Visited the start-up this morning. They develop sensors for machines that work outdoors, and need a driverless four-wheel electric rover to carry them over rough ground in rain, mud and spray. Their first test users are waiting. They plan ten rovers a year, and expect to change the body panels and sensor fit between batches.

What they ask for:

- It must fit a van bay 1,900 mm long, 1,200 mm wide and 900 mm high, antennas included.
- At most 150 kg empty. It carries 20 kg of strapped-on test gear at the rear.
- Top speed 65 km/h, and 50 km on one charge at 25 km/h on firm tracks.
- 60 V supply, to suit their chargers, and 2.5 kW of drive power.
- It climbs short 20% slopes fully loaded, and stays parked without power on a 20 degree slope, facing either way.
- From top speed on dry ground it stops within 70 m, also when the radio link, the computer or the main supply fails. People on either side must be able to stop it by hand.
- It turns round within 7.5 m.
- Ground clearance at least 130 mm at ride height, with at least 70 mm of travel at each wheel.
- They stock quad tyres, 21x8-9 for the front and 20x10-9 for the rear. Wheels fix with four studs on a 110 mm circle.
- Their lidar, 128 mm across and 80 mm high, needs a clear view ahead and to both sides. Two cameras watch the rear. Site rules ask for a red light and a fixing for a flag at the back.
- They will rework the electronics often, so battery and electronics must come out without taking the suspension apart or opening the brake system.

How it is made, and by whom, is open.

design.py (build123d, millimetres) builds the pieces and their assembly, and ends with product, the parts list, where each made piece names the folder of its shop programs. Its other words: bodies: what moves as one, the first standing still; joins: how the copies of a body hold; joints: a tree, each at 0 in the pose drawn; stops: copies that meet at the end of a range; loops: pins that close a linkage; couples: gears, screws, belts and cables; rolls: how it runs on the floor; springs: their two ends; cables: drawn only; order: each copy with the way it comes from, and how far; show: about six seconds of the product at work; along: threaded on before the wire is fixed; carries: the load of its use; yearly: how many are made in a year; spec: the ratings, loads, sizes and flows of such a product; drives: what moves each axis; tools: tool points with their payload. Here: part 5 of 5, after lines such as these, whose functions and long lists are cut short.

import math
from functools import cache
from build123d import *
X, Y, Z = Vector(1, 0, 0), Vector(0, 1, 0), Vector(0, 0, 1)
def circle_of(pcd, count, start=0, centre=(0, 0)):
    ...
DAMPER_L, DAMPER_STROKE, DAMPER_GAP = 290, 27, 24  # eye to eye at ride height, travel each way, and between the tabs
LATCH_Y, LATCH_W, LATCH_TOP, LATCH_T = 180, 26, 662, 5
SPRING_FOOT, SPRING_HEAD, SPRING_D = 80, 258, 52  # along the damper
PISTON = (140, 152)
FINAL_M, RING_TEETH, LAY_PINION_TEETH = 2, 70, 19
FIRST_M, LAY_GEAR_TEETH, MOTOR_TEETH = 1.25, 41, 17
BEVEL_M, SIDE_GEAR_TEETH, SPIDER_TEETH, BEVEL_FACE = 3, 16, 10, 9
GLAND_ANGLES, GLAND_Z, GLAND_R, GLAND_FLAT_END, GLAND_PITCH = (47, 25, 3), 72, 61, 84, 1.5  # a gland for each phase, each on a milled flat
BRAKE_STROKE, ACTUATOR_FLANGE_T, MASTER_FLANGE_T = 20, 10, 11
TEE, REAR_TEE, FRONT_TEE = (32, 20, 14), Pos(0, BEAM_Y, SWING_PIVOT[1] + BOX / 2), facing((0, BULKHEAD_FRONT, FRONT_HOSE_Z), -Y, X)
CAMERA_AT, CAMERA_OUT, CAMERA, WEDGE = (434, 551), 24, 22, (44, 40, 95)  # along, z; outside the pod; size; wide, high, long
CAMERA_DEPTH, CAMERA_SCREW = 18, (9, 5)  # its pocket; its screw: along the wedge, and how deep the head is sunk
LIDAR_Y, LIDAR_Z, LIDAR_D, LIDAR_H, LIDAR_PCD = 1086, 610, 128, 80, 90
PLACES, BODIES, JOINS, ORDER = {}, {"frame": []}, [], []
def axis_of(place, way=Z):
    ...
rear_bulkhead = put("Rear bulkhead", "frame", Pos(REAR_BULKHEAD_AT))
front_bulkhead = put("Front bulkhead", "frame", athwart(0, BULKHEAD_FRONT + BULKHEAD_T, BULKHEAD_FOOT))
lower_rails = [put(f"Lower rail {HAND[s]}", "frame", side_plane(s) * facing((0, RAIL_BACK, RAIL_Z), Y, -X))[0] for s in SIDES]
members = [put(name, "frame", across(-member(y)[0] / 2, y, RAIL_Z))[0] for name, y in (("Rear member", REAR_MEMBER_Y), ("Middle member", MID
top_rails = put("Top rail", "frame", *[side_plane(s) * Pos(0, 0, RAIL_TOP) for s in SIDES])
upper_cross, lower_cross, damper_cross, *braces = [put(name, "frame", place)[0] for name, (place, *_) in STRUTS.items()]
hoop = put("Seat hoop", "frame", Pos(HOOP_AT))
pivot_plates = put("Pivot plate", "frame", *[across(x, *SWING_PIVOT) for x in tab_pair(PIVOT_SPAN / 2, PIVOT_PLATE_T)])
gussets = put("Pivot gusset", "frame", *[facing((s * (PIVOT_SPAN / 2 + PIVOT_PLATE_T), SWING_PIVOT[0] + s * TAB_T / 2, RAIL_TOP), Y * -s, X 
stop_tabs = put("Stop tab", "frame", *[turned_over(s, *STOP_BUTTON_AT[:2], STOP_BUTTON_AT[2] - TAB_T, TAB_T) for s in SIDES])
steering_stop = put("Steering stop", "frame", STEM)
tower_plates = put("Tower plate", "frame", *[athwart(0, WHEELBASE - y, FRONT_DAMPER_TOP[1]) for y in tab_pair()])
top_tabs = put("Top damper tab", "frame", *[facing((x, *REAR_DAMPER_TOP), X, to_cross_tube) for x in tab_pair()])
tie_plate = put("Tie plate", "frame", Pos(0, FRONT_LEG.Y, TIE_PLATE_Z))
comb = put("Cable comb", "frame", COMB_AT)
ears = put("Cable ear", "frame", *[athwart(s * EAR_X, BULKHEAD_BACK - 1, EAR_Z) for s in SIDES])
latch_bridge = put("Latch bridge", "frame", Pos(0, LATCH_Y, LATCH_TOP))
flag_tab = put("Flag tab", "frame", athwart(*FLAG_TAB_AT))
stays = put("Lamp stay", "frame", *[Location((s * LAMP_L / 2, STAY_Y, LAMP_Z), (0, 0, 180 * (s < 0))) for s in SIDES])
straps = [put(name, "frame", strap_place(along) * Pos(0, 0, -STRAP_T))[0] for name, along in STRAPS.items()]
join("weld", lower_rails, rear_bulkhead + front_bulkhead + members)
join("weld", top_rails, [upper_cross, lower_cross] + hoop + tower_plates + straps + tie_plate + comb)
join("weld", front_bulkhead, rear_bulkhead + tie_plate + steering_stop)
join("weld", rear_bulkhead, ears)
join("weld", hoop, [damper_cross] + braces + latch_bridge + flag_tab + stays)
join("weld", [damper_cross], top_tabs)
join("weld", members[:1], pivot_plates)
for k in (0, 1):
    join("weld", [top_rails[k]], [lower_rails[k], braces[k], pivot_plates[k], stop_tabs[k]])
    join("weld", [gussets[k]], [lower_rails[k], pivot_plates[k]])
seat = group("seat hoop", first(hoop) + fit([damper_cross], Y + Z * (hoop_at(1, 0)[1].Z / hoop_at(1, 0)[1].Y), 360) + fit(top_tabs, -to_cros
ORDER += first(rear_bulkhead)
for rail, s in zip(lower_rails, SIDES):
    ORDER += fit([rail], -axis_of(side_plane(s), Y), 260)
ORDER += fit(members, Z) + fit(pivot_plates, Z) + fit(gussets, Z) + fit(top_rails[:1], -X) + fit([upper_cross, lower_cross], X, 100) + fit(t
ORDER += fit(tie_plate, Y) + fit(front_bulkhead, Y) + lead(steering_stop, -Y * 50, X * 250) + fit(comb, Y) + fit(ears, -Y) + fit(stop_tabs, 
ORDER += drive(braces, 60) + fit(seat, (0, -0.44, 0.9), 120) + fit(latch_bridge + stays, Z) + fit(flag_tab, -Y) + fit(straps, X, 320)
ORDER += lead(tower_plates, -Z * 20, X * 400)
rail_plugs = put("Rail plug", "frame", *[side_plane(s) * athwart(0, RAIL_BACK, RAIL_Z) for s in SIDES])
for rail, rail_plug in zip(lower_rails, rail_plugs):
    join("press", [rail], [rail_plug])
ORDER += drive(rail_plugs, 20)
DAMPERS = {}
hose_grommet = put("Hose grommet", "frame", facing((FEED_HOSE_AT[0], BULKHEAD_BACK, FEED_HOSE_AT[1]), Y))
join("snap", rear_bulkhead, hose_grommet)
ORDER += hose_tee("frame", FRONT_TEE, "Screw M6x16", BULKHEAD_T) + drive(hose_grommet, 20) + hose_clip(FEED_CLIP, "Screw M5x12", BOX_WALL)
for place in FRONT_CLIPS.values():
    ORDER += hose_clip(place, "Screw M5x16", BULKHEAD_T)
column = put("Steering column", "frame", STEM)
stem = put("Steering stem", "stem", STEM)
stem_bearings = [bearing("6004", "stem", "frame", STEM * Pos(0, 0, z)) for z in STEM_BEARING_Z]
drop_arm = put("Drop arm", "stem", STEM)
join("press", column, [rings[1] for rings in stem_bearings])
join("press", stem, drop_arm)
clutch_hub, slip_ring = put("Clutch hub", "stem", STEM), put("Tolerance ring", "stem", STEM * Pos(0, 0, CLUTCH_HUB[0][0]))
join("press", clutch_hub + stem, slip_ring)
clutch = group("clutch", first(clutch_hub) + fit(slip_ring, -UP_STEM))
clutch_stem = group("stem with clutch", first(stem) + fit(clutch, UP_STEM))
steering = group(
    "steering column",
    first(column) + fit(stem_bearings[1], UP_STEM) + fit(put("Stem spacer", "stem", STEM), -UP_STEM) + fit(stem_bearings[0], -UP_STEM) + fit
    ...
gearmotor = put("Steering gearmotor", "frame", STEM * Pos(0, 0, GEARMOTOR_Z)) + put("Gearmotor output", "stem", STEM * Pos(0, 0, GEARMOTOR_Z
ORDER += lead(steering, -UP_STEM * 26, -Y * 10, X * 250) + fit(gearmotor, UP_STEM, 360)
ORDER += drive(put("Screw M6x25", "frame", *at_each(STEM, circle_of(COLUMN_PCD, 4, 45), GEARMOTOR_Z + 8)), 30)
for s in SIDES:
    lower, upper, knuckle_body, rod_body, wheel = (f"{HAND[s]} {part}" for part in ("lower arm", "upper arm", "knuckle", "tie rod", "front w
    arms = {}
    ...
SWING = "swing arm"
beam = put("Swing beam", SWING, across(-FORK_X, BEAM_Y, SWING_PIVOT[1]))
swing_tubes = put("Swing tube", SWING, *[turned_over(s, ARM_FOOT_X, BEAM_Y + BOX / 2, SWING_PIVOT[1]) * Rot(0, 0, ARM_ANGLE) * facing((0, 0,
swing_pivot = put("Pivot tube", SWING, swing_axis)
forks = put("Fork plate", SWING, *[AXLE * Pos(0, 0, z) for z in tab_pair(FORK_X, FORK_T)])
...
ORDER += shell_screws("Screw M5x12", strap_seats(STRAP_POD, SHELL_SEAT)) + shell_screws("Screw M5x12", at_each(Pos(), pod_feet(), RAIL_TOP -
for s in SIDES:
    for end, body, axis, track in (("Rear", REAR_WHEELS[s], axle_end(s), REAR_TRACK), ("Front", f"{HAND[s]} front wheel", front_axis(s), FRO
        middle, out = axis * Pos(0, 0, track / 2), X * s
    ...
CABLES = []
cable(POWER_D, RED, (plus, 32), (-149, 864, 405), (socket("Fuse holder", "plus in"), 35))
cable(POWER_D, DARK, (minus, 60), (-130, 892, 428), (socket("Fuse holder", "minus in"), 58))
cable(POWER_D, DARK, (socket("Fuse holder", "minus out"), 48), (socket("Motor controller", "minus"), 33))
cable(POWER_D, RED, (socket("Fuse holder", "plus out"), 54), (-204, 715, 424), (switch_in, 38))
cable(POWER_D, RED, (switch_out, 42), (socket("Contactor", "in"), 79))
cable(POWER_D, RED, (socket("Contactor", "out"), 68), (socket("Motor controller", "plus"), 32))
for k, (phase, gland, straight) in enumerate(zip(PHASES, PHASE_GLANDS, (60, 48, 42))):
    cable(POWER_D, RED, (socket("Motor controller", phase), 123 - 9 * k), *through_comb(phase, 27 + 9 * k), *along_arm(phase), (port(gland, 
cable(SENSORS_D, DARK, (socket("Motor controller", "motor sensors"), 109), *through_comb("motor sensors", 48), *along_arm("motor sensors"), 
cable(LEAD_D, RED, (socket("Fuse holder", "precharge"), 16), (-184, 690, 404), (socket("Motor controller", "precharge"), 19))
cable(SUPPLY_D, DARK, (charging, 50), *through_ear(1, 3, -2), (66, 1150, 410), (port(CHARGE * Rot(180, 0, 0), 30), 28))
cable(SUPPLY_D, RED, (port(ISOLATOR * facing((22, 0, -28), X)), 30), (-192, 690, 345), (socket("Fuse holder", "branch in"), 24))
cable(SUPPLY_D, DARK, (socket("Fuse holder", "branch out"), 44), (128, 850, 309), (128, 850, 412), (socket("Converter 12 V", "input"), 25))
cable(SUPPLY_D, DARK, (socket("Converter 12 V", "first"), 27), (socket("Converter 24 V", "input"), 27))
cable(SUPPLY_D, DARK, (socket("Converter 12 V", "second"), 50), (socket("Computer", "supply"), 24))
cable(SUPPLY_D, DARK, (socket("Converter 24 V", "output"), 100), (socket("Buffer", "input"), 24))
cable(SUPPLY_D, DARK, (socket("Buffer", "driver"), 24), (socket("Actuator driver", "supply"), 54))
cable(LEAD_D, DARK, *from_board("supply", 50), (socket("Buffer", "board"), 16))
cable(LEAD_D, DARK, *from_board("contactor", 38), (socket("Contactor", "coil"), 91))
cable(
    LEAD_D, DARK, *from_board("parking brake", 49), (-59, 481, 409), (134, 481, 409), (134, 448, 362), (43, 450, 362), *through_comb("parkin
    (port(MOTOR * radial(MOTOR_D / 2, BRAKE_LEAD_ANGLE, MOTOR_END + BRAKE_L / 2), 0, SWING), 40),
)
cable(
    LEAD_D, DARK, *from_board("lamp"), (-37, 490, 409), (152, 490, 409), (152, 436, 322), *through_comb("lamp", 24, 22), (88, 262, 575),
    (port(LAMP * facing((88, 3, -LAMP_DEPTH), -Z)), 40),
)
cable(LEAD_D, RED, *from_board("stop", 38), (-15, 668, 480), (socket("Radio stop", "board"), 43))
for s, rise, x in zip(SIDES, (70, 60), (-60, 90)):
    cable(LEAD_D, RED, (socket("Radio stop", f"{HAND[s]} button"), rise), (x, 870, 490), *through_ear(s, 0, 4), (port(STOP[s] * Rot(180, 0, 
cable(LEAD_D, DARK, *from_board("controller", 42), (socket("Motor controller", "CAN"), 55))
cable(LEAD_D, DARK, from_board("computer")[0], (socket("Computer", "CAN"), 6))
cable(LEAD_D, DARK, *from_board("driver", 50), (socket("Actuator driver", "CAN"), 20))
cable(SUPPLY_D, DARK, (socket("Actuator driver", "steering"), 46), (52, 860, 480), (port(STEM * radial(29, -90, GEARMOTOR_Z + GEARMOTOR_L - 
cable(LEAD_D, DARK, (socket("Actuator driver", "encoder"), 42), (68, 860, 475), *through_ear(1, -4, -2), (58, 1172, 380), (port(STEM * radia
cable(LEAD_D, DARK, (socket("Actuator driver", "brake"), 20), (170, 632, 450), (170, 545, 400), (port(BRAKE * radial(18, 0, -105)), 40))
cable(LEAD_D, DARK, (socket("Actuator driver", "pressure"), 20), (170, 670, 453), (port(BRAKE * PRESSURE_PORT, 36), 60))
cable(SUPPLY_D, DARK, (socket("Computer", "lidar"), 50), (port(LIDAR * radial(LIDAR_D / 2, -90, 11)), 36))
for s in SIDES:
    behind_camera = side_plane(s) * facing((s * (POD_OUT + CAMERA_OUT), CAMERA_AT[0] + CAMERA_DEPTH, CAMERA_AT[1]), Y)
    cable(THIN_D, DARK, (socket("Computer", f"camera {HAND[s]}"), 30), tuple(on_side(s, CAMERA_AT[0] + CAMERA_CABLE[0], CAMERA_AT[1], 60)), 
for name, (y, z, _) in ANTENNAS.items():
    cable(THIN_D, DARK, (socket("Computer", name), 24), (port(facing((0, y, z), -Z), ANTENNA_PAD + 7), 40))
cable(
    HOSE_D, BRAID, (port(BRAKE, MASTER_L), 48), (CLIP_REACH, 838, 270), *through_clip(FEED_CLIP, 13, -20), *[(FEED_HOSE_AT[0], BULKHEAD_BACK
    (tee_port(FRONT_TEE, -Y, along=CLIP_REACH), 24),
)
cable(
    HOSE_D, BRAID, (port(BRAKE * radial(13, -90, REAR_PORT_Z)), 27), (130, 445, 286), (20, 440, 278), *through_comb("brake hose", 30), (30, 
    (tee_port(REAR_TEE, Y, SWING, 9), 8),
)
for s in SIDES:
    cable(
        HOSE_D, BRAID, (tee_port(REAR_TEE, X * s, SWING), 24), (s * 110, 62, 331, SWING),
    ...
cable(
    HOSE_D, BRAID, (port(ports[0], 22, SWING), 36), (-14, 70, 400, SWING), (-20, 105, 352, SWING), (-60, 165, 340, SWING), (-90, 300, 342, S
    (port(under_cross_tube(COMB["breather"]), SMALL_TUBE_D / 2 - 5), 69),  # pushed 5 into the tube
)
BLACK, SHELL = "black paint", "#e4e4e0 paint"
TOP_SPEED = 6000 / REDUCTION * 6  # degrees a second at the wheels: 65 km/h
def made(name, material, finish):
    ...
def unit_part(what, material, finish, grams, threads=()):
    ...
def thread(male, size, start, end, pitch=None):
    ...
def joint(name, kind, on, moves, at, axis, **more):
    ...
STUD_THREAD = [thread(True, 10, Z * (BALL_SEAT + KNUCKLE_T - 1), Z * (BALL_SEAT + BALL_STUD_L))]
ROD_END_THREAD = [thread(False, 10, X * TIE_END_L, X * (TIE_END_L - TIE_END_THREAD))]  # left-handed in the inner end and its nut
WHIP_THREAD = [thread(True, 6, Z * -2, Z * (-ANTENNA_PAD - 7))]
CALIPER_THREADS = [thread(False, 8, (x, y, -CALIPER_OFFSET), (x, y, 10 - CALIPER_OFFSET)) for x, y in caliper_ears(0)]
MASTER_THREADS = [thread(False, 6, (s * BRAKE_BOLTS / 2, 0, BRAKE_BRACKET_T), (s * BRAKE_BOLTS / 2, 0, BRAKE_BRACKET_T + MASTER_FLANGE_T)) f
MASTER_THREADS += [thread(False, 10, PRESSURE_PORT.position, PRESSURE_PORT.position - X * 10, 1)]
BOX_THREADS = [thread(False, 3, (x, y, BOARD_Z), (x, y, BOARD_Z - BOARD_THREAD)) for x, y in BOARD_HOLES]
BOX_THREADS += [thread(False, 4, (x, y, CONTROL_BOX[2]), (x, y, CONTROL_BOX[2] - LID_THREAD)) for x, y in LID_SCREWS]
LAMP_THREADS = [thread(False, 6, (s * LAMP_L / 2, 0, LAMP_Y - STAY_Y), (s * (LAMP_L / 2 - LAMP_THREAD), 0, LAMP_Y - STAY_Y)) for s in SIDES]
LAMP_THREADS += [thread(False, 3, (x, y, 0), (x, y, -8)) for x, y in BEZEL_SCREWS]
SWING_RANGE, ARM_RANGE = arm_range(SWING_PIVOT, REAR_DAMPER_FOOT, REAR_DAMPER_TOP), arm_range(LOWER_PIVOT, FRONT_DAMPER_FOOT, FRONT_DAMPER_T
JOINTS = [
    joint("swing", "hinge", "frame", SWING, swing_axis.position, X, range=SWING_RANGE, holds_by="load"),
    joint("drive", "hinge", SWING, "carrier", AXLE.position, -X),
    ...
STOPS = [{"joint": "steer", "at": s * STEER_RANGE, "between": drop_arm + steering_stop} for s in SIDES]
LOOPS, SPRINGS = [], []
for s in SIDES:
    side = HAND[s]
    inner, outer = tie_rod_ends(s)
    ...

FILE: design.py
for name, d in DAMPERS.items():
    JOINTS += [joint(name, "hinge", d["arm"], name, d["foot"], d["pin"]), joint(name + " rod", "slide", name, name + " rod", (d["place"] * Pos(0, 0, PISTON[1])).position, axis_of(d["place"]), range=[-DAMPER_STROKE, DAMPER_STROKE])]
    LOOPS.append({"between": [name + " rod", "frame"], "at": list(d["top"]), "axis": list(d["pin"])})
    SPRINGS.append({"copy": d["coil"], "from": [name, list((d["place"] * Pos(0, 0, SPRING_FOOT)).position)], "to": [name + " rod", list((d["place"] * Pos(0, 0, SPRING_HEAD)).position)]})
    STOPS += [{"joint": "swing" if d["arm"] == SWING else d["arm"], "at": end, "between": d["parts"]} for end in (SWING_RANGE if d["arm"] == SWING else ARM_RANGE)]

product = {
    "name": "Four-wheel autonomous rover",
    "yearly": 10,
    "pieces": {
        "Lower rail left": made("Lower rail left", "structural steel S355", BLACK),
        "Lower rail right": made("Lower rail right", "structural steel S355", BLACK),
        "Rear member": made("Rear member", "structural steel S355", BLACK),
        "Middle member": made("Middle member", "structural steel S355", BLACK),
        "Top rail": made("Top rail", "structural steel S355", BLACK),
        "Upper cross tube": made("Upper cross tube", "structural steel S355", BLACK),
        "Lower cross tube": made("Lower cross tube", "structural steel S355", BLACK),
        "Damper cross tube": made("Damper cross tube", "structural steel S355", BLACK),
        "Brace left": made("Brace left", "structural steel S355", BLACK),
        "Brace right": made("Brace right", "structural steel S355", BLACK),
        "Seat hoop": made("Seat hoop", "structural steel S355", BLACK),
        "Swing beam": made("Swing beam", "structural steel S355", BLACK),
        "Swing tube": made("Swing tube", "structural steel S355", BLACK),
        "Lower wishbone": made("Lower wishbone", "structural steel S355", BLACK),
        "Upper wishbone": made("Upper wishbone", "structural steel S355", BLACK),
        "Rear bulkhead": made("Rear bulkhead", "structural steel S355", BLACK),
        "Front bulkhead": made("Front bulkhead", "structural steel S355", BLACK),
        "Lower ball plate": made("Lower ball plate", "structural steel S355", BLACK),
        "Upper ball plate": made("Upper ball plate", "structural steel S355", BLACK),
        "Tie plate": made("Tie plate", "mild steel S235", BLACK),
        "Cable comb": made("Cable comb", "mild steel S235", BLACK),
        "Cable ear": made("Cable ear", "mild steel S235", BLACK),
        "Pivot plate": made("Pivot plate", "structural steel S355", BLACK),
        "Pivot gusset": made("Pivot gusset", "mild steel S235", BLACK),
        "Stop tab": made("Stop tab", "mild steel S235", BLACK),
        "Steering stop": made("Steering stop", "mild steel S235", BLACK),
        "Tower plate": made("Tower plate", "mild steel S235", BLACK),
        "Top damper tab": made("Top damper tab", "mild steel S235", BLACK),
        "Latch bridge": made("Latch bridge", "mild steel S235", BLACK),
        "Flag tab": made("Flag tab", "mild steel S235", BLACK),
        "Lamp stay": made("Lamp stay", "mild steel S235", BLACK),
        "Rear strap": made("Rear strap", "mild steel S235", BLACK),
        "Middle strap": made("Middle strap", "mild steel S235", BLACK),
        "Front strap": made("Front strap", "mild steel S235", BLACK),
        "Pivot tube": made("Pivot tube", "mild steel S235", BLACK),
        "Fork plate": made("Fork plate", "mild steel S235", BLACK),
        "Arm comb": made("Arm comb", "mild steel S235", BLACK),
        "Swing damper tab": made("Swing damper tab", "mild steel S235", BLACK),
        "Arm damper tab": made("Arm damper tab", "mild steel S235", BLACK),
        "Knuckle left": made("Knuckle left", "structural steel S355", BLACK),
        "Knuckle right": made("Knuckle right", "structural steel S355", BLACK),
        "Steering arm": made("Steering arm", "structural steel S355", BLACK),
        "Axle tube": made("Axle tube", "mild steel S235", BLACK),
        "Axle plate": made("Axle plate", "mild steel S235", BLACK),
        "Caliper plate": made("Caliper plate", "mild steel S235", BLACK),
        "Spindle": made("Spindle", "alloy steel 42CrMo4", BLACK),
        "Tube flange": made("Tube flange", "structural steel S355", BLACK),
        "Bearing cup": made("Bearing cup", "structural steel S355", BLACK),
        "Pivot pin": made("Pivot pin", "stainless steel 303", "stainless steel"),
        "Tie rod": made("Tie rod", "stainless steel 303", "stainless steel"),
        "Rear spring": made("Rear spring", "spring steel", BLACK),
        "Front spring": made("Front spring", "spring steel", BLACK),
        "Gear case left": made("Gear case left", "aluminium A356", "aluminium"),
        "Gear case right": made("Gear case right", "aluminium A356", "aluminium"),
        "Carrier": made("Carrier", "steel C45", "steel"),
        "Carrier cap": made("Carrier cap", "steel C45", "steel"),
        "Disc carrier": made("Disc carrier", "steel C45", "blackened steel"),
        "Rear hub": made("Rear hub", "steel C45", "blackened steel"),
        "Hub spacer": made("Hub spacer", "steel C45", "blackened steel"),
        "Ring gear": made("Ring gear", "case-hardening steel 16MnCr5", "steel"),
        "Lay shaft": made("Lay shaft", "case-hardening steel 16MnCr5", "steel"),
        "Lay gear": made("Lay gear", "case-hardening steel 16MnCr5", "steel"),
        "Motor shaft": made("Motor shaft", "case-hardening steel 16MnCr5", "steel"),
        "Cross pin": made("Cross pin", "case-hardening steel 16MnCr5", "steel"),
        "Half shaft": made("Half shaft", "alloy steel 42CrMo4", "blackened steel"),
        "Steering stem": made("Steering stem", "alloy steel 42CrMo4", "blackened steel"),
        "Clutch hub": made("Clutch hub", "steel C45", "steel"),
        "Seal collar": made("Seal collar", "stainless steel 420", "stainless steel"),
        "Rear disc": made("Rear disc", "stainless steel 420", "stainless steel"),
        "Front disc": made("Front disc", "stainless steel 420", "stainless steel"),
        "Front shield": made("Front shield", "aluminium 6061-T6", "aluminium"),
        "Motor can": made("Motor can", "aluminium 6061-T6", "aluminium"),
        "Steering column": made("Steering column", "aluminium 6061-T6", "aluminium"),
        "Rear shield": made("Rear shield", "aluminium 6061-T6", "black anodised aluminium"),
        "Front hub": made("Front hub", "aluminium 6061-T6", "black anodised aluminium"),
        "Motor guard": made("Motor guard", "aluminium 5052-H32", "#3c3f45 paint"),
        "Bearing spacer": made("Bearing spacer", "mild steel S235", "steel"),
        "Stem spacer": made("Stem spacer", "mild steel S235", "steel"),
        "Drop arm": made("Drop arm", "structural steel S355", "zinc steel"),
        "Brake bracket": made("Brake bracket", "mild steel S235", "zinc steel"),
        "Rear rim half": made("Rear rim half", "steel DC01", BLACK),
        "Rear inner rim half": made("Rear inner rim half", "steel DC01", BLACK),
        "Front rim half": made("Front rim half", "steel DC01", BLACK),
        "Front inner rim half": made("Front inner rim half", "steel DC01", BLACK),
        "Tray": made("Tray", "aluminium 5052-H32", BLACK),
        "Deck": made("Deck", "aluminium 5052-H32", BLACK),
        "Lidar bracket": made("Lidar bracket", "aluminium 5052-H32", "aluminium"),
        "Isolator bracket": made("Isolator bracket", "aluminium 5052-H32", "aluminium"),
        "Battery top pad": made("Battery top pad", "foam", "black foam"),
        "Battery side pad": made("Battery side pad", "foam", "black foam"),
        "Control board": made("Control board", "FR4", "green"),
        "Pod rear lower left": made("Pod rear lower left", "PA12", SHELL),
        "Pod front lower left": made("Pod front lower left", "PA12", SHELL),
        "Pod rear upper left": made("Pod rear upper left", "PA12", SHELL),
        "Pod middle upper left": made("Pod middle upper left", "PA12", SHELL),
        "Pod front upper left": made("Pod front upper left", "PA12", SHELL),
        "Pod rear lower right": made("Pod rear lower right", "PA12", SHELL),
        "Pod front lower right": made("Pod front lower right", "PA12", SHELL),
        "Pod rear upper right": made("Pod rear upper right", "PA12", SHELL),
        "Pod middle upper right": made("Pod middle upper right", "PA12", SHELL),
        "Pod front upper right": made("Pod front upper right", "PA12", SHELL),
        "Rear spine": made("Rear spine", "PA12", SHELL),
        "Middle spine": made("Middle spine", "PA12", SHELL),
        "Front spine": made("Front spine", "PA12", SHELL),
        "Camera wedge": made("Camera wedge", "PA12", BLACK),
        "Rear tyre": unit_part("quad tyre 20x10-9, tubeless, 4 ply", "rubber NR", "black rubber", 6400),
        "Front tyre": unit_part("quad tyre 21x8-9, tubeless, 4 ply", "rubber NR", "black rubber", 5200),
        "Tyre valve": unit_part("snap-in tyre valve TR412", "rubber EPDM", "black rubber", 8),
        "Pivot bush": unit_part("flanged plain bush 16 x 18 x 17, flange 24, plastic", "filled pa6 with solid lubricant", "dark grey plastic", 1.6),
        "Damper body": unit_part("quad damper 290 mm, stroke 54, with end buffers, collar thread 86 long", "steel", "black paint", 480, [thread(True, 30, Z * 20, Z * (SPRING_FOOT + 26), 1.5)]),
        "Damper rod": unit_part("quad damper 290 mm, stroke 54, with end buffers, collar thread 86 long", "steel", "blackened steel", 240),
        "Damper bush": unit_part("bonded rubber damper eye bush 10 x 20 x 14, sleeve 22 long", "rubber NR", "black rubber", 3),
        "Damper sleeve": unit_part("bonded rubber damper eye bush 10 x 20 x 14, sleeve 22 long", "steel", "zinc steel", 12),
        "Spring collar": unit_part("spring collar M30 x 1.5", "aluminium", "aluminium", 45, [thread(False, 30, Z * -12, Z * 6, 1.5)]),
        "Collar lock ring": unit_part("slotted lock ring M30 x 1.5", "aluminium", "aluminium", 12, [thread(False, 30, Z * -18, Z * -12, 1.5)]),
        "Ball joint housing": unit_part("ball joint 25 mm, press-in, grooved for a circlip, M10 fitted stud with hexagon, sealed, 22 deg", "steel", "blackened steel", 60),
        "Ball joint stud": unit_part("ball joint 25 mm, press-in, grooved for a circlip, M10 fitted stud with hexagon, sealed, 22 deg", "steel", "zinc steel", 45, STUD_THREAD),
        "Inner rod end": unit_part("tie rod end M10 left-hand, ball joint, M10 fitted stud with hexagon, sealed, 22 deg", "steel", "blackened steel", 75, ROD_END_THREAD),
        "Inner rod stud": unit_part("tie rod end M10 left-hand, ball joint, M10 fitted stud with hexagon, sealed, 22 deg", "steel", "zinc steel", 45, STUD_THREAD),
        "Outer rod end": unit_part("tie rod end M10, ball joint, M10 fitted stud with hexagon, sealed, 22 deg", "steel", "blackened steel", 75, ROD_END_THREAD),
        "Outer rod stud": unit_part("tie rod end M10, ball joint, M10 fitted stud with hexagon, sealed, 22 deg", "steel", "zinc steel", 45, STUD_THREAD),
        "Left-hand nut M10": unit_part("thin nut DIN439 M10 left-hand", "steel", "zinc steel", 6, [thread(False, 10, Z * 0, Z * 5)]),
        "Caliper": unit_part("hydraulic brake caliper, 32 mm piston, with pads", "aluminium", "black paint", 550, CALIPER_THREADS),
        "Rear caliper": unit_part("hydraulic brake caliper, 19 mm piston, with pads", "aluminium", "black paint", 450, CALIPER_THREADS),
        "Side gear": unit_part("differential bevel side gear, module 3, 16 teeth, hardened, bore wire-cut to the half shaft's spline", "steel", "steel", 130),
        "Spider gear": unit_part("differential bevel pinion, module 3, 10 teeth, hardened", "steel", "steel", 45),
        "Side gear washer": unit_part("thrust washer 28 x 42 x 1, bronze", "phosphor bronze", "bronze", 6.7),
        "Spider washer": unit_part("spherical thrust washer for a differential pinion, 12 x 21, bronze", "phosphor bronze", "bronze", 4.4),
        "Breather": unit_part("gearbox breather M8 with hose nipple", "brass", "nickel", 15, [thread(True, 8, Z * 0, Z * -10)]),
        "Stator": unit_part("brushless motor stator and rotor 104 x 43, 60 V 2500 W, 4.8 N m at 5000 rpm, 6000 rpm top, 14 N m peak, Hall sensors and thermistor", "laminated silicon steel and copper", "copper", 2300),
        "Rotor": unit_part("brushless motor stator and rotor 104 x 43, 60 V 2500 W, 4.8 N m at 5000 rpm, 6000 rpm top, 14 N m peak, Hall sensors and thermistor", "steel ring with neodymium magnets", "nickel", 720),
        "Parking brake": unit_part("spring-applied brake 23 N m, 24 V 30 W, enclosed, with hand release, bore 15, 6000 rpm", "steel", "black paint", 2500),
        "Brake rotor": unit_part("spring-applied brake 23 N m, 24 V 30 W, enclosed, with hand release, bore 15, 6000 rpm", "steel hub, aluminium disc with linings", "black linings", 255),
        "Axle seal": unit_part("rotary shaft seal 20 x 35 x 7, type A, nbr", "rubber NBR", "black rubber", 10),
        "Motor seal": unit_part("rotary shaft seal 25 x 40 x 7, type A, fkm", "rubber FKM", "black rubber", 12),
        "Hub seal": unit_part("rotary shaft seal 28 x 42 x 7, type AS with dust lip, nbr", "rubber NBR", "black rubber", 12),
        "Steering gearmotor": unit_part("planetary gear motor 62 mm, 24 V 120 W, 139:1, 20 rpm, 40 N m, 60 N m peak, keyed 16 mm shaft, IP65", "steel", "black paint", 2600),
        "Gearmotor output": unit_part("planetary gear motor 62 mm, 24 V 120 W, 139:1, 20 rpm, 40 N m, 60 N m peak, keyed 16 mm shaft, IP65", "steel", "steel", 110),
        "Tolerance ring": unit_part("tolerance ring 30 x 20, slips at 80 N m", "spring steel", "steel", 7),
        "Encoder ring": unit_part("magnetic encoder ring and reader 41, bore 19, absolute, 5 V, IP67", "steel", "steel", 85),
        "Encoder reader": unit_part("magnetic encoder ring and reader 41, bore 19, absolute, 5 V, IP67", "aluminium", "black plastic", 12),
        "Brake actuator": unit_part("electric linear actuator 24 V 50 W, 800 N, 30 mm/s, stroke 20, with potentiometer, IP66", "aluminium", "aluminium", 560),
        "Actuator rod": unit_part("electric linear actuator 24 V 50 W, 800 N, 30 mm/s, stroke 20, with potentiometer, IP66", "stainless steel", "stainless steel", 35),
        "Master cylinder": unit_part("tandem brake master cylinder 16 mm with parted reservoir and return springs", "aluminium", "black paint", 340, MASTER_THREADS),
        "Master piston": unit_part("tandem brake master cylinder 16 mm with parted reservoir and return springs", "aluminium", "aluminium", 18),
        "Hose tee": unit_part("brake hose tee M10 x 1", "brass", "blackened steel", 55, [thread(False, 6, Z * 0, Z * TEE[2])]),
        "Hose clip": unit_part("rubber-lined P-clip for 6 mm hose, M5", "steel with an EPDM lining", "black rubber", 5),
        "Pressure sensor": unit_part("brake pressure sensor 100 bar, 5 V, M10 x 1, IP67", "stainless steel", "stainless steel", 45, [thread(True, 10, Z * 0, Z * -8, 1)]),
        "Battery": unit_part("lithium-ion battery 60 V 40 Ah with protection board and thermistors, 100 A, 150 A peak, fused charging port, IP67", "lithium cells in an aluminium case", "black paint", 17000),
        "Motor controller": unit_part("brushless motor controller 60 V, 50 A, 150 A peak, CAN, enable and motor thermistor inputs, precharge from its key-switch input, IP67", "aluminium", "black anodised aluminium", 1300),
        "Contactor": unit_part("contactor 72 V 200 A, coil 24 V 4 W, sealed", "PBT-GF30", "black plastic", 330),
        "Fuse holder": unit_part("fuse box with 100 A main fuse, 15 A and 2 A branch fuses and minus bar, 80 V, IP67", "PBT-GF30", "black plastic", 220),
        "Converter 24 V": unit_part("DC converter 60 V to 24 V, 15 A, potted", "aluminium", "aluminium", 360),
        "Converter 12 V": unit_part("DC converter 60 V to 12 V, 10 A, potted", "aluminium", "aluminium", 360),
        "Computer": unit_part("fanless computer 12 V 40 W, CAN, Ethernet, USB, LTE and Wi-Fi, IP67", "aluminium", "black anodised aluminium", 1500),
        "Actuator driver": unit_part("programmable two-channel DC motor driver 24 V, 2 x 15 A, CAN with timeout, encoder, pressure and stop inputs, potted", "aluminium", "aluminium", 170),
        "Radio stop": unit_part("radio emergency stop receiver 24 V 2 W, two safety contacts that open on loss of signal, two button inputs, inside antenna, IP67", "PC", "black plastic", 160),
        "Buffer": unit_part("supercapacitor buffer 24 V 15 A, 1.2 kJ, potted", "aluminium", "aluminium", 480),
        "Control box": unit_part("flanged box 130 x 100 x 48 with brass inserts, drilled for glands, IP67", "PC", "dark grey plastic", 160, BOX_THREADS),
        "Control box lid": unit_part("box lid 130 x 100 with foamed-in gasket, IP67", "PC", "dark grey plastic", 62),
        "Stop button": unit_part("emergency stop button 22 mm, 40 mm head, twist release, 2 NC, IP65", "pa6", "red plastic", 56, [thread(True, 22, Z * -13, Z * -0.5, 1.5)]),
        "Isolator": unit_part("battery isolator key switch 72 V 150 A, M22", "pa6", "black plastic", 120, [thread(True, 22, Z * -2, Z * 8, 1.5)]),
        "Charge socket": unit_part("charging socket 72 V 10 A, M22, keyed, with cap, IP67", "pa6", "black plastic", 24, [thread(True, 22, Z * -13, Z * -0.5, 1.5)]),
        "Panel nut": unit_part("panel nut M22 x 1.5", "pa6", "black plastic", 4, [thread(False, 22, Z * 0, Z * 6, 1.5)]),
        "Lidar": unit_part("spinning lidar 128 x 80, 12 V 12 W, Ethernet", "aluminium", "#34363a paint", 950, [thread(False, 5, (x, y, 0), (x, y, 10)) for x, y in circle_of(LIDAR_PCD, 4, 45)]),
        "Light bar": unit_part("LED light bar 320 mm, 24 V 15 W, ten red lamps", "aluminium", "black paint", 720, LAMP_THREADS),
        "Light lens": unit_part("LED light bar 320 mm, 24 V 15 W, ten red lamps", "PC", "#d01824 plastic", 35),
        "Camera": unit_part("camera module 22 x 22, USB 5 V 1 W, sealed", "aluminium", "black plastic", 20, [thread(False, 3, (-CAMERA / 2, 0, CAMERA_DEPTH - CAMERA_SCREW[0]), (5 - CAMERA / 2, 0, CAMERA_DEPTH - CAMERA_SCREW[0]))]),
        "Rear antenna": unit_part("whip antenna 72 mm, Wi-Fi, M6 stud", "TPU", "black plastic", 9, WHIP_THREAD),
        "Front antenna": unit_part("whip antenna 88 mm, LTE, M6 stud", "TPU", "black plastic", 10, WHIP_THREAD),
        "Key 6x16": unit_part("feather key 6 x 6 x 16, round ends", "steel C45", "steel", 4.2),
        "Key 5x16": unit_part("feather key 5 x 5 x 16, round ends", "steel C45", "steel", 2.9),
        "Circlip": unit_part("shaft circlip DIN 471 25 x 1.2, groove 23.9 x 1.3", "spring steel", "blackened steel", 1.8),
        "Shim ring": unit_part("shim ring DIN988 15 x 21 x 1", "steel", "steel", 1.3),
        "Shim washer": unit_part("shim washer 10.5 x 25 x 1, stainless, from a set of 0.5 to 2", "stainless steel", "stainless steel", 3.2),
        "Guard spacer": unit_part("aluminium spacer 5.3 x 10 x 16", "aluminium", "aluminium", 2.4),
        "Washer M16": unit_part("heavy washer DIN7349 M16, 17 x 40 x 6", "steel", "zinc steel", 48),
        "Bearing 6003 inner": {"bought": "BEARING 6003"},
        "Bearing 6003 outer": {"bought": "BEARING 6003"},
        "Bearing 6004 inner": unit_part("ball bearing 6004 2RS C3, 20 x 42 x 12", "bearing steel", "steel", 23),
        "Bearing 6004 outer": unit_part("ball bearing 6004 2RS C3, 20 x 42 x 12", "bearing steel", "steel", 45),
        "Bearing 6005 inner": {"bought": "BEARING 6005"},
        "Bearing 6005 outer": {"bought": "BEARING 6005"},
        "Bearing 6202 inner": {"bought": "BEARING 6202"},
        "Bearing 6202 outer": {"bought": "BEARING 6202"},
        "Bearing 6006 inner": unit_part("ball bearing 6006, 30 x 55 x 13", "bearing steel", "steel", 38),
        "Bearing 6006 outer": unit_part("ball bearing 6006, 30 x 55 x 13", "bearing steel", "steel", 78),
        "Bearing 6006 2RS inner": unit_part("ball bearing 6006 2RS, 30 x 55 x 13", "bearing steel", "steel", 38),
        "Bearing 6006 2RS outer": unit_part("ball bearing 6006 2RS, 30 x 55 x 13", "bearing steel", "steel", 78),
        "Case O-ring": unit_part("O-ring 210 x 2, nbr, laid in its groove", "rubber NBR", "black rubber", 2.6),
        "Motor O-ring": unit_part("O-ring 58 x 2, nbr", "rubber NBR", "black rubber", 0.7),
        "Sealing ring": unit_part("flat sealing ring DIN 7603 8 x 12 x 1, copper, for M8", "copper, annealed", "copper", 0.54),
        "Grommet 12": unit_part("rubber grommet for a 12 mm hole, 12 x 8, 3 mm panel", "rubber", "black rubber", 1),
        "Grommet 20": unit_part("rubber grommet for a 20 mm hole, 20 x 15, 3 mm panel", "rubber", "black rubber", 2),
        "Hose grommet": unit_part("rubber grommet for a 20 mm hole, 20 x 6, 5 mm panel", "rubber EPDM", "black rubber", 3.8),
        "Rail plug": unit_part("ribbed end plug for square tube 30 x 30 x 2", "LDPE", "black plastic", 5),
        "Bolt M6x16": {"bought": "ISO4017 M6x16"},
        "Bolt M6x20": {"bought": "ISO4017 M6x20"},
        "Bolt M8x16": {"bought": "ISO4017 M8x16"},
        "Bolt M8x20": {"bought": "ISO4017 M8x20"},
        "Bolt M8x45": {"bought": "ISO4017 M8x45"},
        "Bolt M10x25": {"bought": "ISO4017 M10x25"},
        "Bolt M10x30": {"bought": "ISO4017 M10x30"},
        "Bolt M10x45": {"bought": "ISO4017 M10x45"},
        "Screw M3x6": {"bought": "ISO4762 M3x6", "finish": "zinc steel"},
        "Screw M3x8": {"bought": "ISO4762 M3x8", "finish": "zinc steel"},
        "Screw M3x12": {"bought": "ISO4762 M3x12", "finish": "zinc steel"},
        "Screw M3x16": {"bought": "ISO4762 M3x16", "finish": "zinc steel"},
        "Screw M4x12": {"bought": "ISO4762 M4x12", "finish": "zinc steel"},
        "Screw M5x12": {"bought": "ISO4762 M5x12", "finish": "zinc steel"},
        "Screw M5x16": {"bought": "ISO4762 M5x16", "finish": "zinc steel"},
        "Screw M5x20": {"bought": "ISO4762 M5x20", "finish": "zinc steel"},
        "Screw M5x30": {"bought": "ISO4762 M5x30", "finish": "zinc steel"},
        "Screw M5x100": {"bought": "ISO4762 M5x100", "finish": "zinc steel"},
        "Screw M5x110": {"bought": "ISO4762 M5x110", "finish": "zinc steel"},
        "Screw M6x12": {"bought": "ISO4762 M6x12", "finish": "zinc steel"},
        "Screw M6x16": {"bought": "ISO4762 M6x16", "finish": "zinc steel"},
        "Screw M6x25": {"bought": "ISO4762 M6x25", "finish": "zinc steel"},
        "Screw M6x40": {"bought": "ISO4762 M6x40", "finish": "zinc steel"},
        "Screw M6x50": {"bought": "ISO4762 M6x50", "finish": "zinc steel"},
        "Drain plug": {"bought": "ISO4017 M8x12"},
        "Lock nut M4": {"bought": "ISO10511 M4"},

        "Lock nut M5": {"bought": "ISO7040 M5"},
        "Lock nut M6": {"bought": "ISO7040 M6"},
        "Lock nut M8": {"bought": "ISO7040 M8"},
        "Lock nut M10": {"bought": "ISO7040 M10"},
        "Lock nut M12": {"bought": "ISO7040 M12"},
        "Lock nut M16": {"bought": "ISO7040 M16"},
        "Thin nut M6": {"bought": "ISO4035 M6"},
        "Thin nut M10": {"bought": "ISO4035 M10"},
        "Washer M5": {"bought": "ISO7089 M5"},
        "Washer M12": {"bought": "ISO7089 M12"},
        "Clinch nut M5": {"bought": "CLINCH M5"},
        "Clinch nut M6": {"bought": "CLINCH M6"},
        "Clinch stud": {"bought": "STUD M4x15"},
        "Insert M3": {"bought": "INSERT M3x6"},
        "Dowel": {"bought": "ISO2338 6x16"},
        "Cable gland": {"bought": "GLAND M16"},
        "Small gland": {"bought": "GLAND M12"},
        "Gland nut": unit_part("lock nut M12 x 1.5 for a cable gland", "brass", "nickel", 2, [thread(False, 12, Z * 0, Z * 3, GLAND_PITCH)]),
    },
    "bodies": BODIES,
    "joins": JOINS,
    "joints": JOINTS,
    "loops": LOOPS,
    "stops": STOPS,
    "springs": SPRINGS,
    "couples": [
        {"follows": "lay shaft", "drive": "drive", "ratio": -RING_TEETH / LAY_PINION_TEETH, "between": ["Lay shaft-1", "Ring gear-1"]},
        {"follows": "rotor", "drive": "lay shaft", "ratio": -LAY_GEAR_TEETH / MOTOR_TEETH, "between": ["Motor shaft-1", "Lay gear-1"]},
        {"follows": "rear spider", "drive": "left rear wheel", "ratio": -SIDE_GEAR_TEETH / SPIDER_TEETH, "between": ["Spider gear-1", "Side gear-1"]},
        {"follows": "front spider", "drive": "left rear wheel", "ratio": -SIDE_GEAR_TEETH / SPIDER_TEETH, "between": ["Spider gear-2", "Side gear-1"]},
        {"follows": "right rear wheel", "drive": "rear spider", "ratio": SPIDER_TEETH / SIDE_GEAR_TEETH, "between": ["Side gear-2", "Spider gear-1"]},
    ],
    "rolls": {"along": list(Y), "wheels": [["drive", "Rear tyre-1"], ["drive", "Rear tyre-2"], ["left front wheel", "Front tyre-1"], ["right front wheel", "Front tyre-2"]], "driven_by": "drive"},
    "drives": [
        {"joint": "drive", "by": ["Stator-1", "Rotor-1"], "rated": 40, "peak": 118, "speed": round(TOP_SPEED), "brake": True},
        {"joint": "steer", "by": ["Steering gearmotor-1", "Gearmotor output-1"], "rated": 40, "peak": 60, "speed": 90},
        {"joint": "brake", "by": ["Brake actuator-1", "Actuator rod-1"], "rated": 800, "peak": 800, "speed": 30},
    ],
    "tools": [{"on": "Latch bridge-1", "at": [0, LATCH_Y, LATCH_TOP], "payload_kg": 20}],
    "carries": [{"on": ["Latch bridge-1"], "newtons": 200}],
    # 60 V: battery, 100 A fuse, key isolator, contactor, motor controller (50 A, 150 A peak), all on 16 mm2; minus returns by the fuse box's bar.
    #   Neither pole is tied to the frame.
    #   Precharge: a 2 A fuse behind the isolator feeds the controller's key-switch input, which charges its capacitors through a resistor.
    #   The board closes the contactor only when the controller reports 55 V on them.
    #   Drive motor: three single 16 mm2 silicone phases, each through its own gland. Hall sensors and thermistor have a screened lead; the controller cuts back from 120 C.
    # 60 V branch, 15 A fuse behind the isolator: both converters, on two cores of 2.5 mm2.
    # Charging: 10 A from the socket in the front bulkhead to the battery's own fused port, on two cores of 1.5 mm2.
    # 24 V, 15 A, through the buffer, which carries a whole stop if the supply fails, but only until it has faded: actuator driver (steering gear motor 5 A, brake actuator 2.1 A with its potentiometer;
    #   steering encoder and pressure sensor on its 5 V output), and control board (2.4 A), which feeds the radio stop (0.1 A).
    #   The board switches the contactor's coil (0.2 A), the parking brake (1.3 A) and the light bar (0.7 A).
    # Stop loop: two channels, each through the radio stop and one contact of both buttons. A feeds the contactor's coil; B is the controller's enable and the driver's stop input.
    #   A stop, a lost radio link or 0.2 s without the computer on CAN cuts the drive at once. Steering and service brake stay live: the driver holds the
    #   last steering angle and brakes the rover to a stop.
    # 12 V, 10 A: computer (3.4 A), which feeds the lidar (1 A, with its Ethernet), two cameras (USB) and two antennas (coax).
    # CAN runs from the computer over the board to the motor controller and the actuator driver.
    # Brake fluid: tandem master cylinder (40 bar, 4 cm3), a front and a rear circuit, each with a tee and two calipers. Hoses are listed as cables, without their bores and unions
    "cables": CABLES,
    "order": ORDER,
    "show": [
        {"move": {"drive": 200}, "seconds": 1.5},
        {"move": {"steer": 38, "drive": 300, "left lower arm": -1.5}, "seconds": 1},
        {"move": {"steer": 0, "drive": 370, "left lower arm": 0}, "seconds": 0.6},
        {"move": {"steer": -38, "drive": 440, "right lower arm": -1.5}, "seconds": 0.8},
        {"move": {"steer": 0, "drive": 520, "right lower arm": -7, "swing": -5}, "seconds": 1},
        {"move": {"swing": 0, "right lower arm": 0, "drive": 560, "brake": BRAKE_STROKE}, "light": True, "seconds": 1},
    ],
    "spec": {"grams": 136000, "volts": 60, "watts": 2500},
}
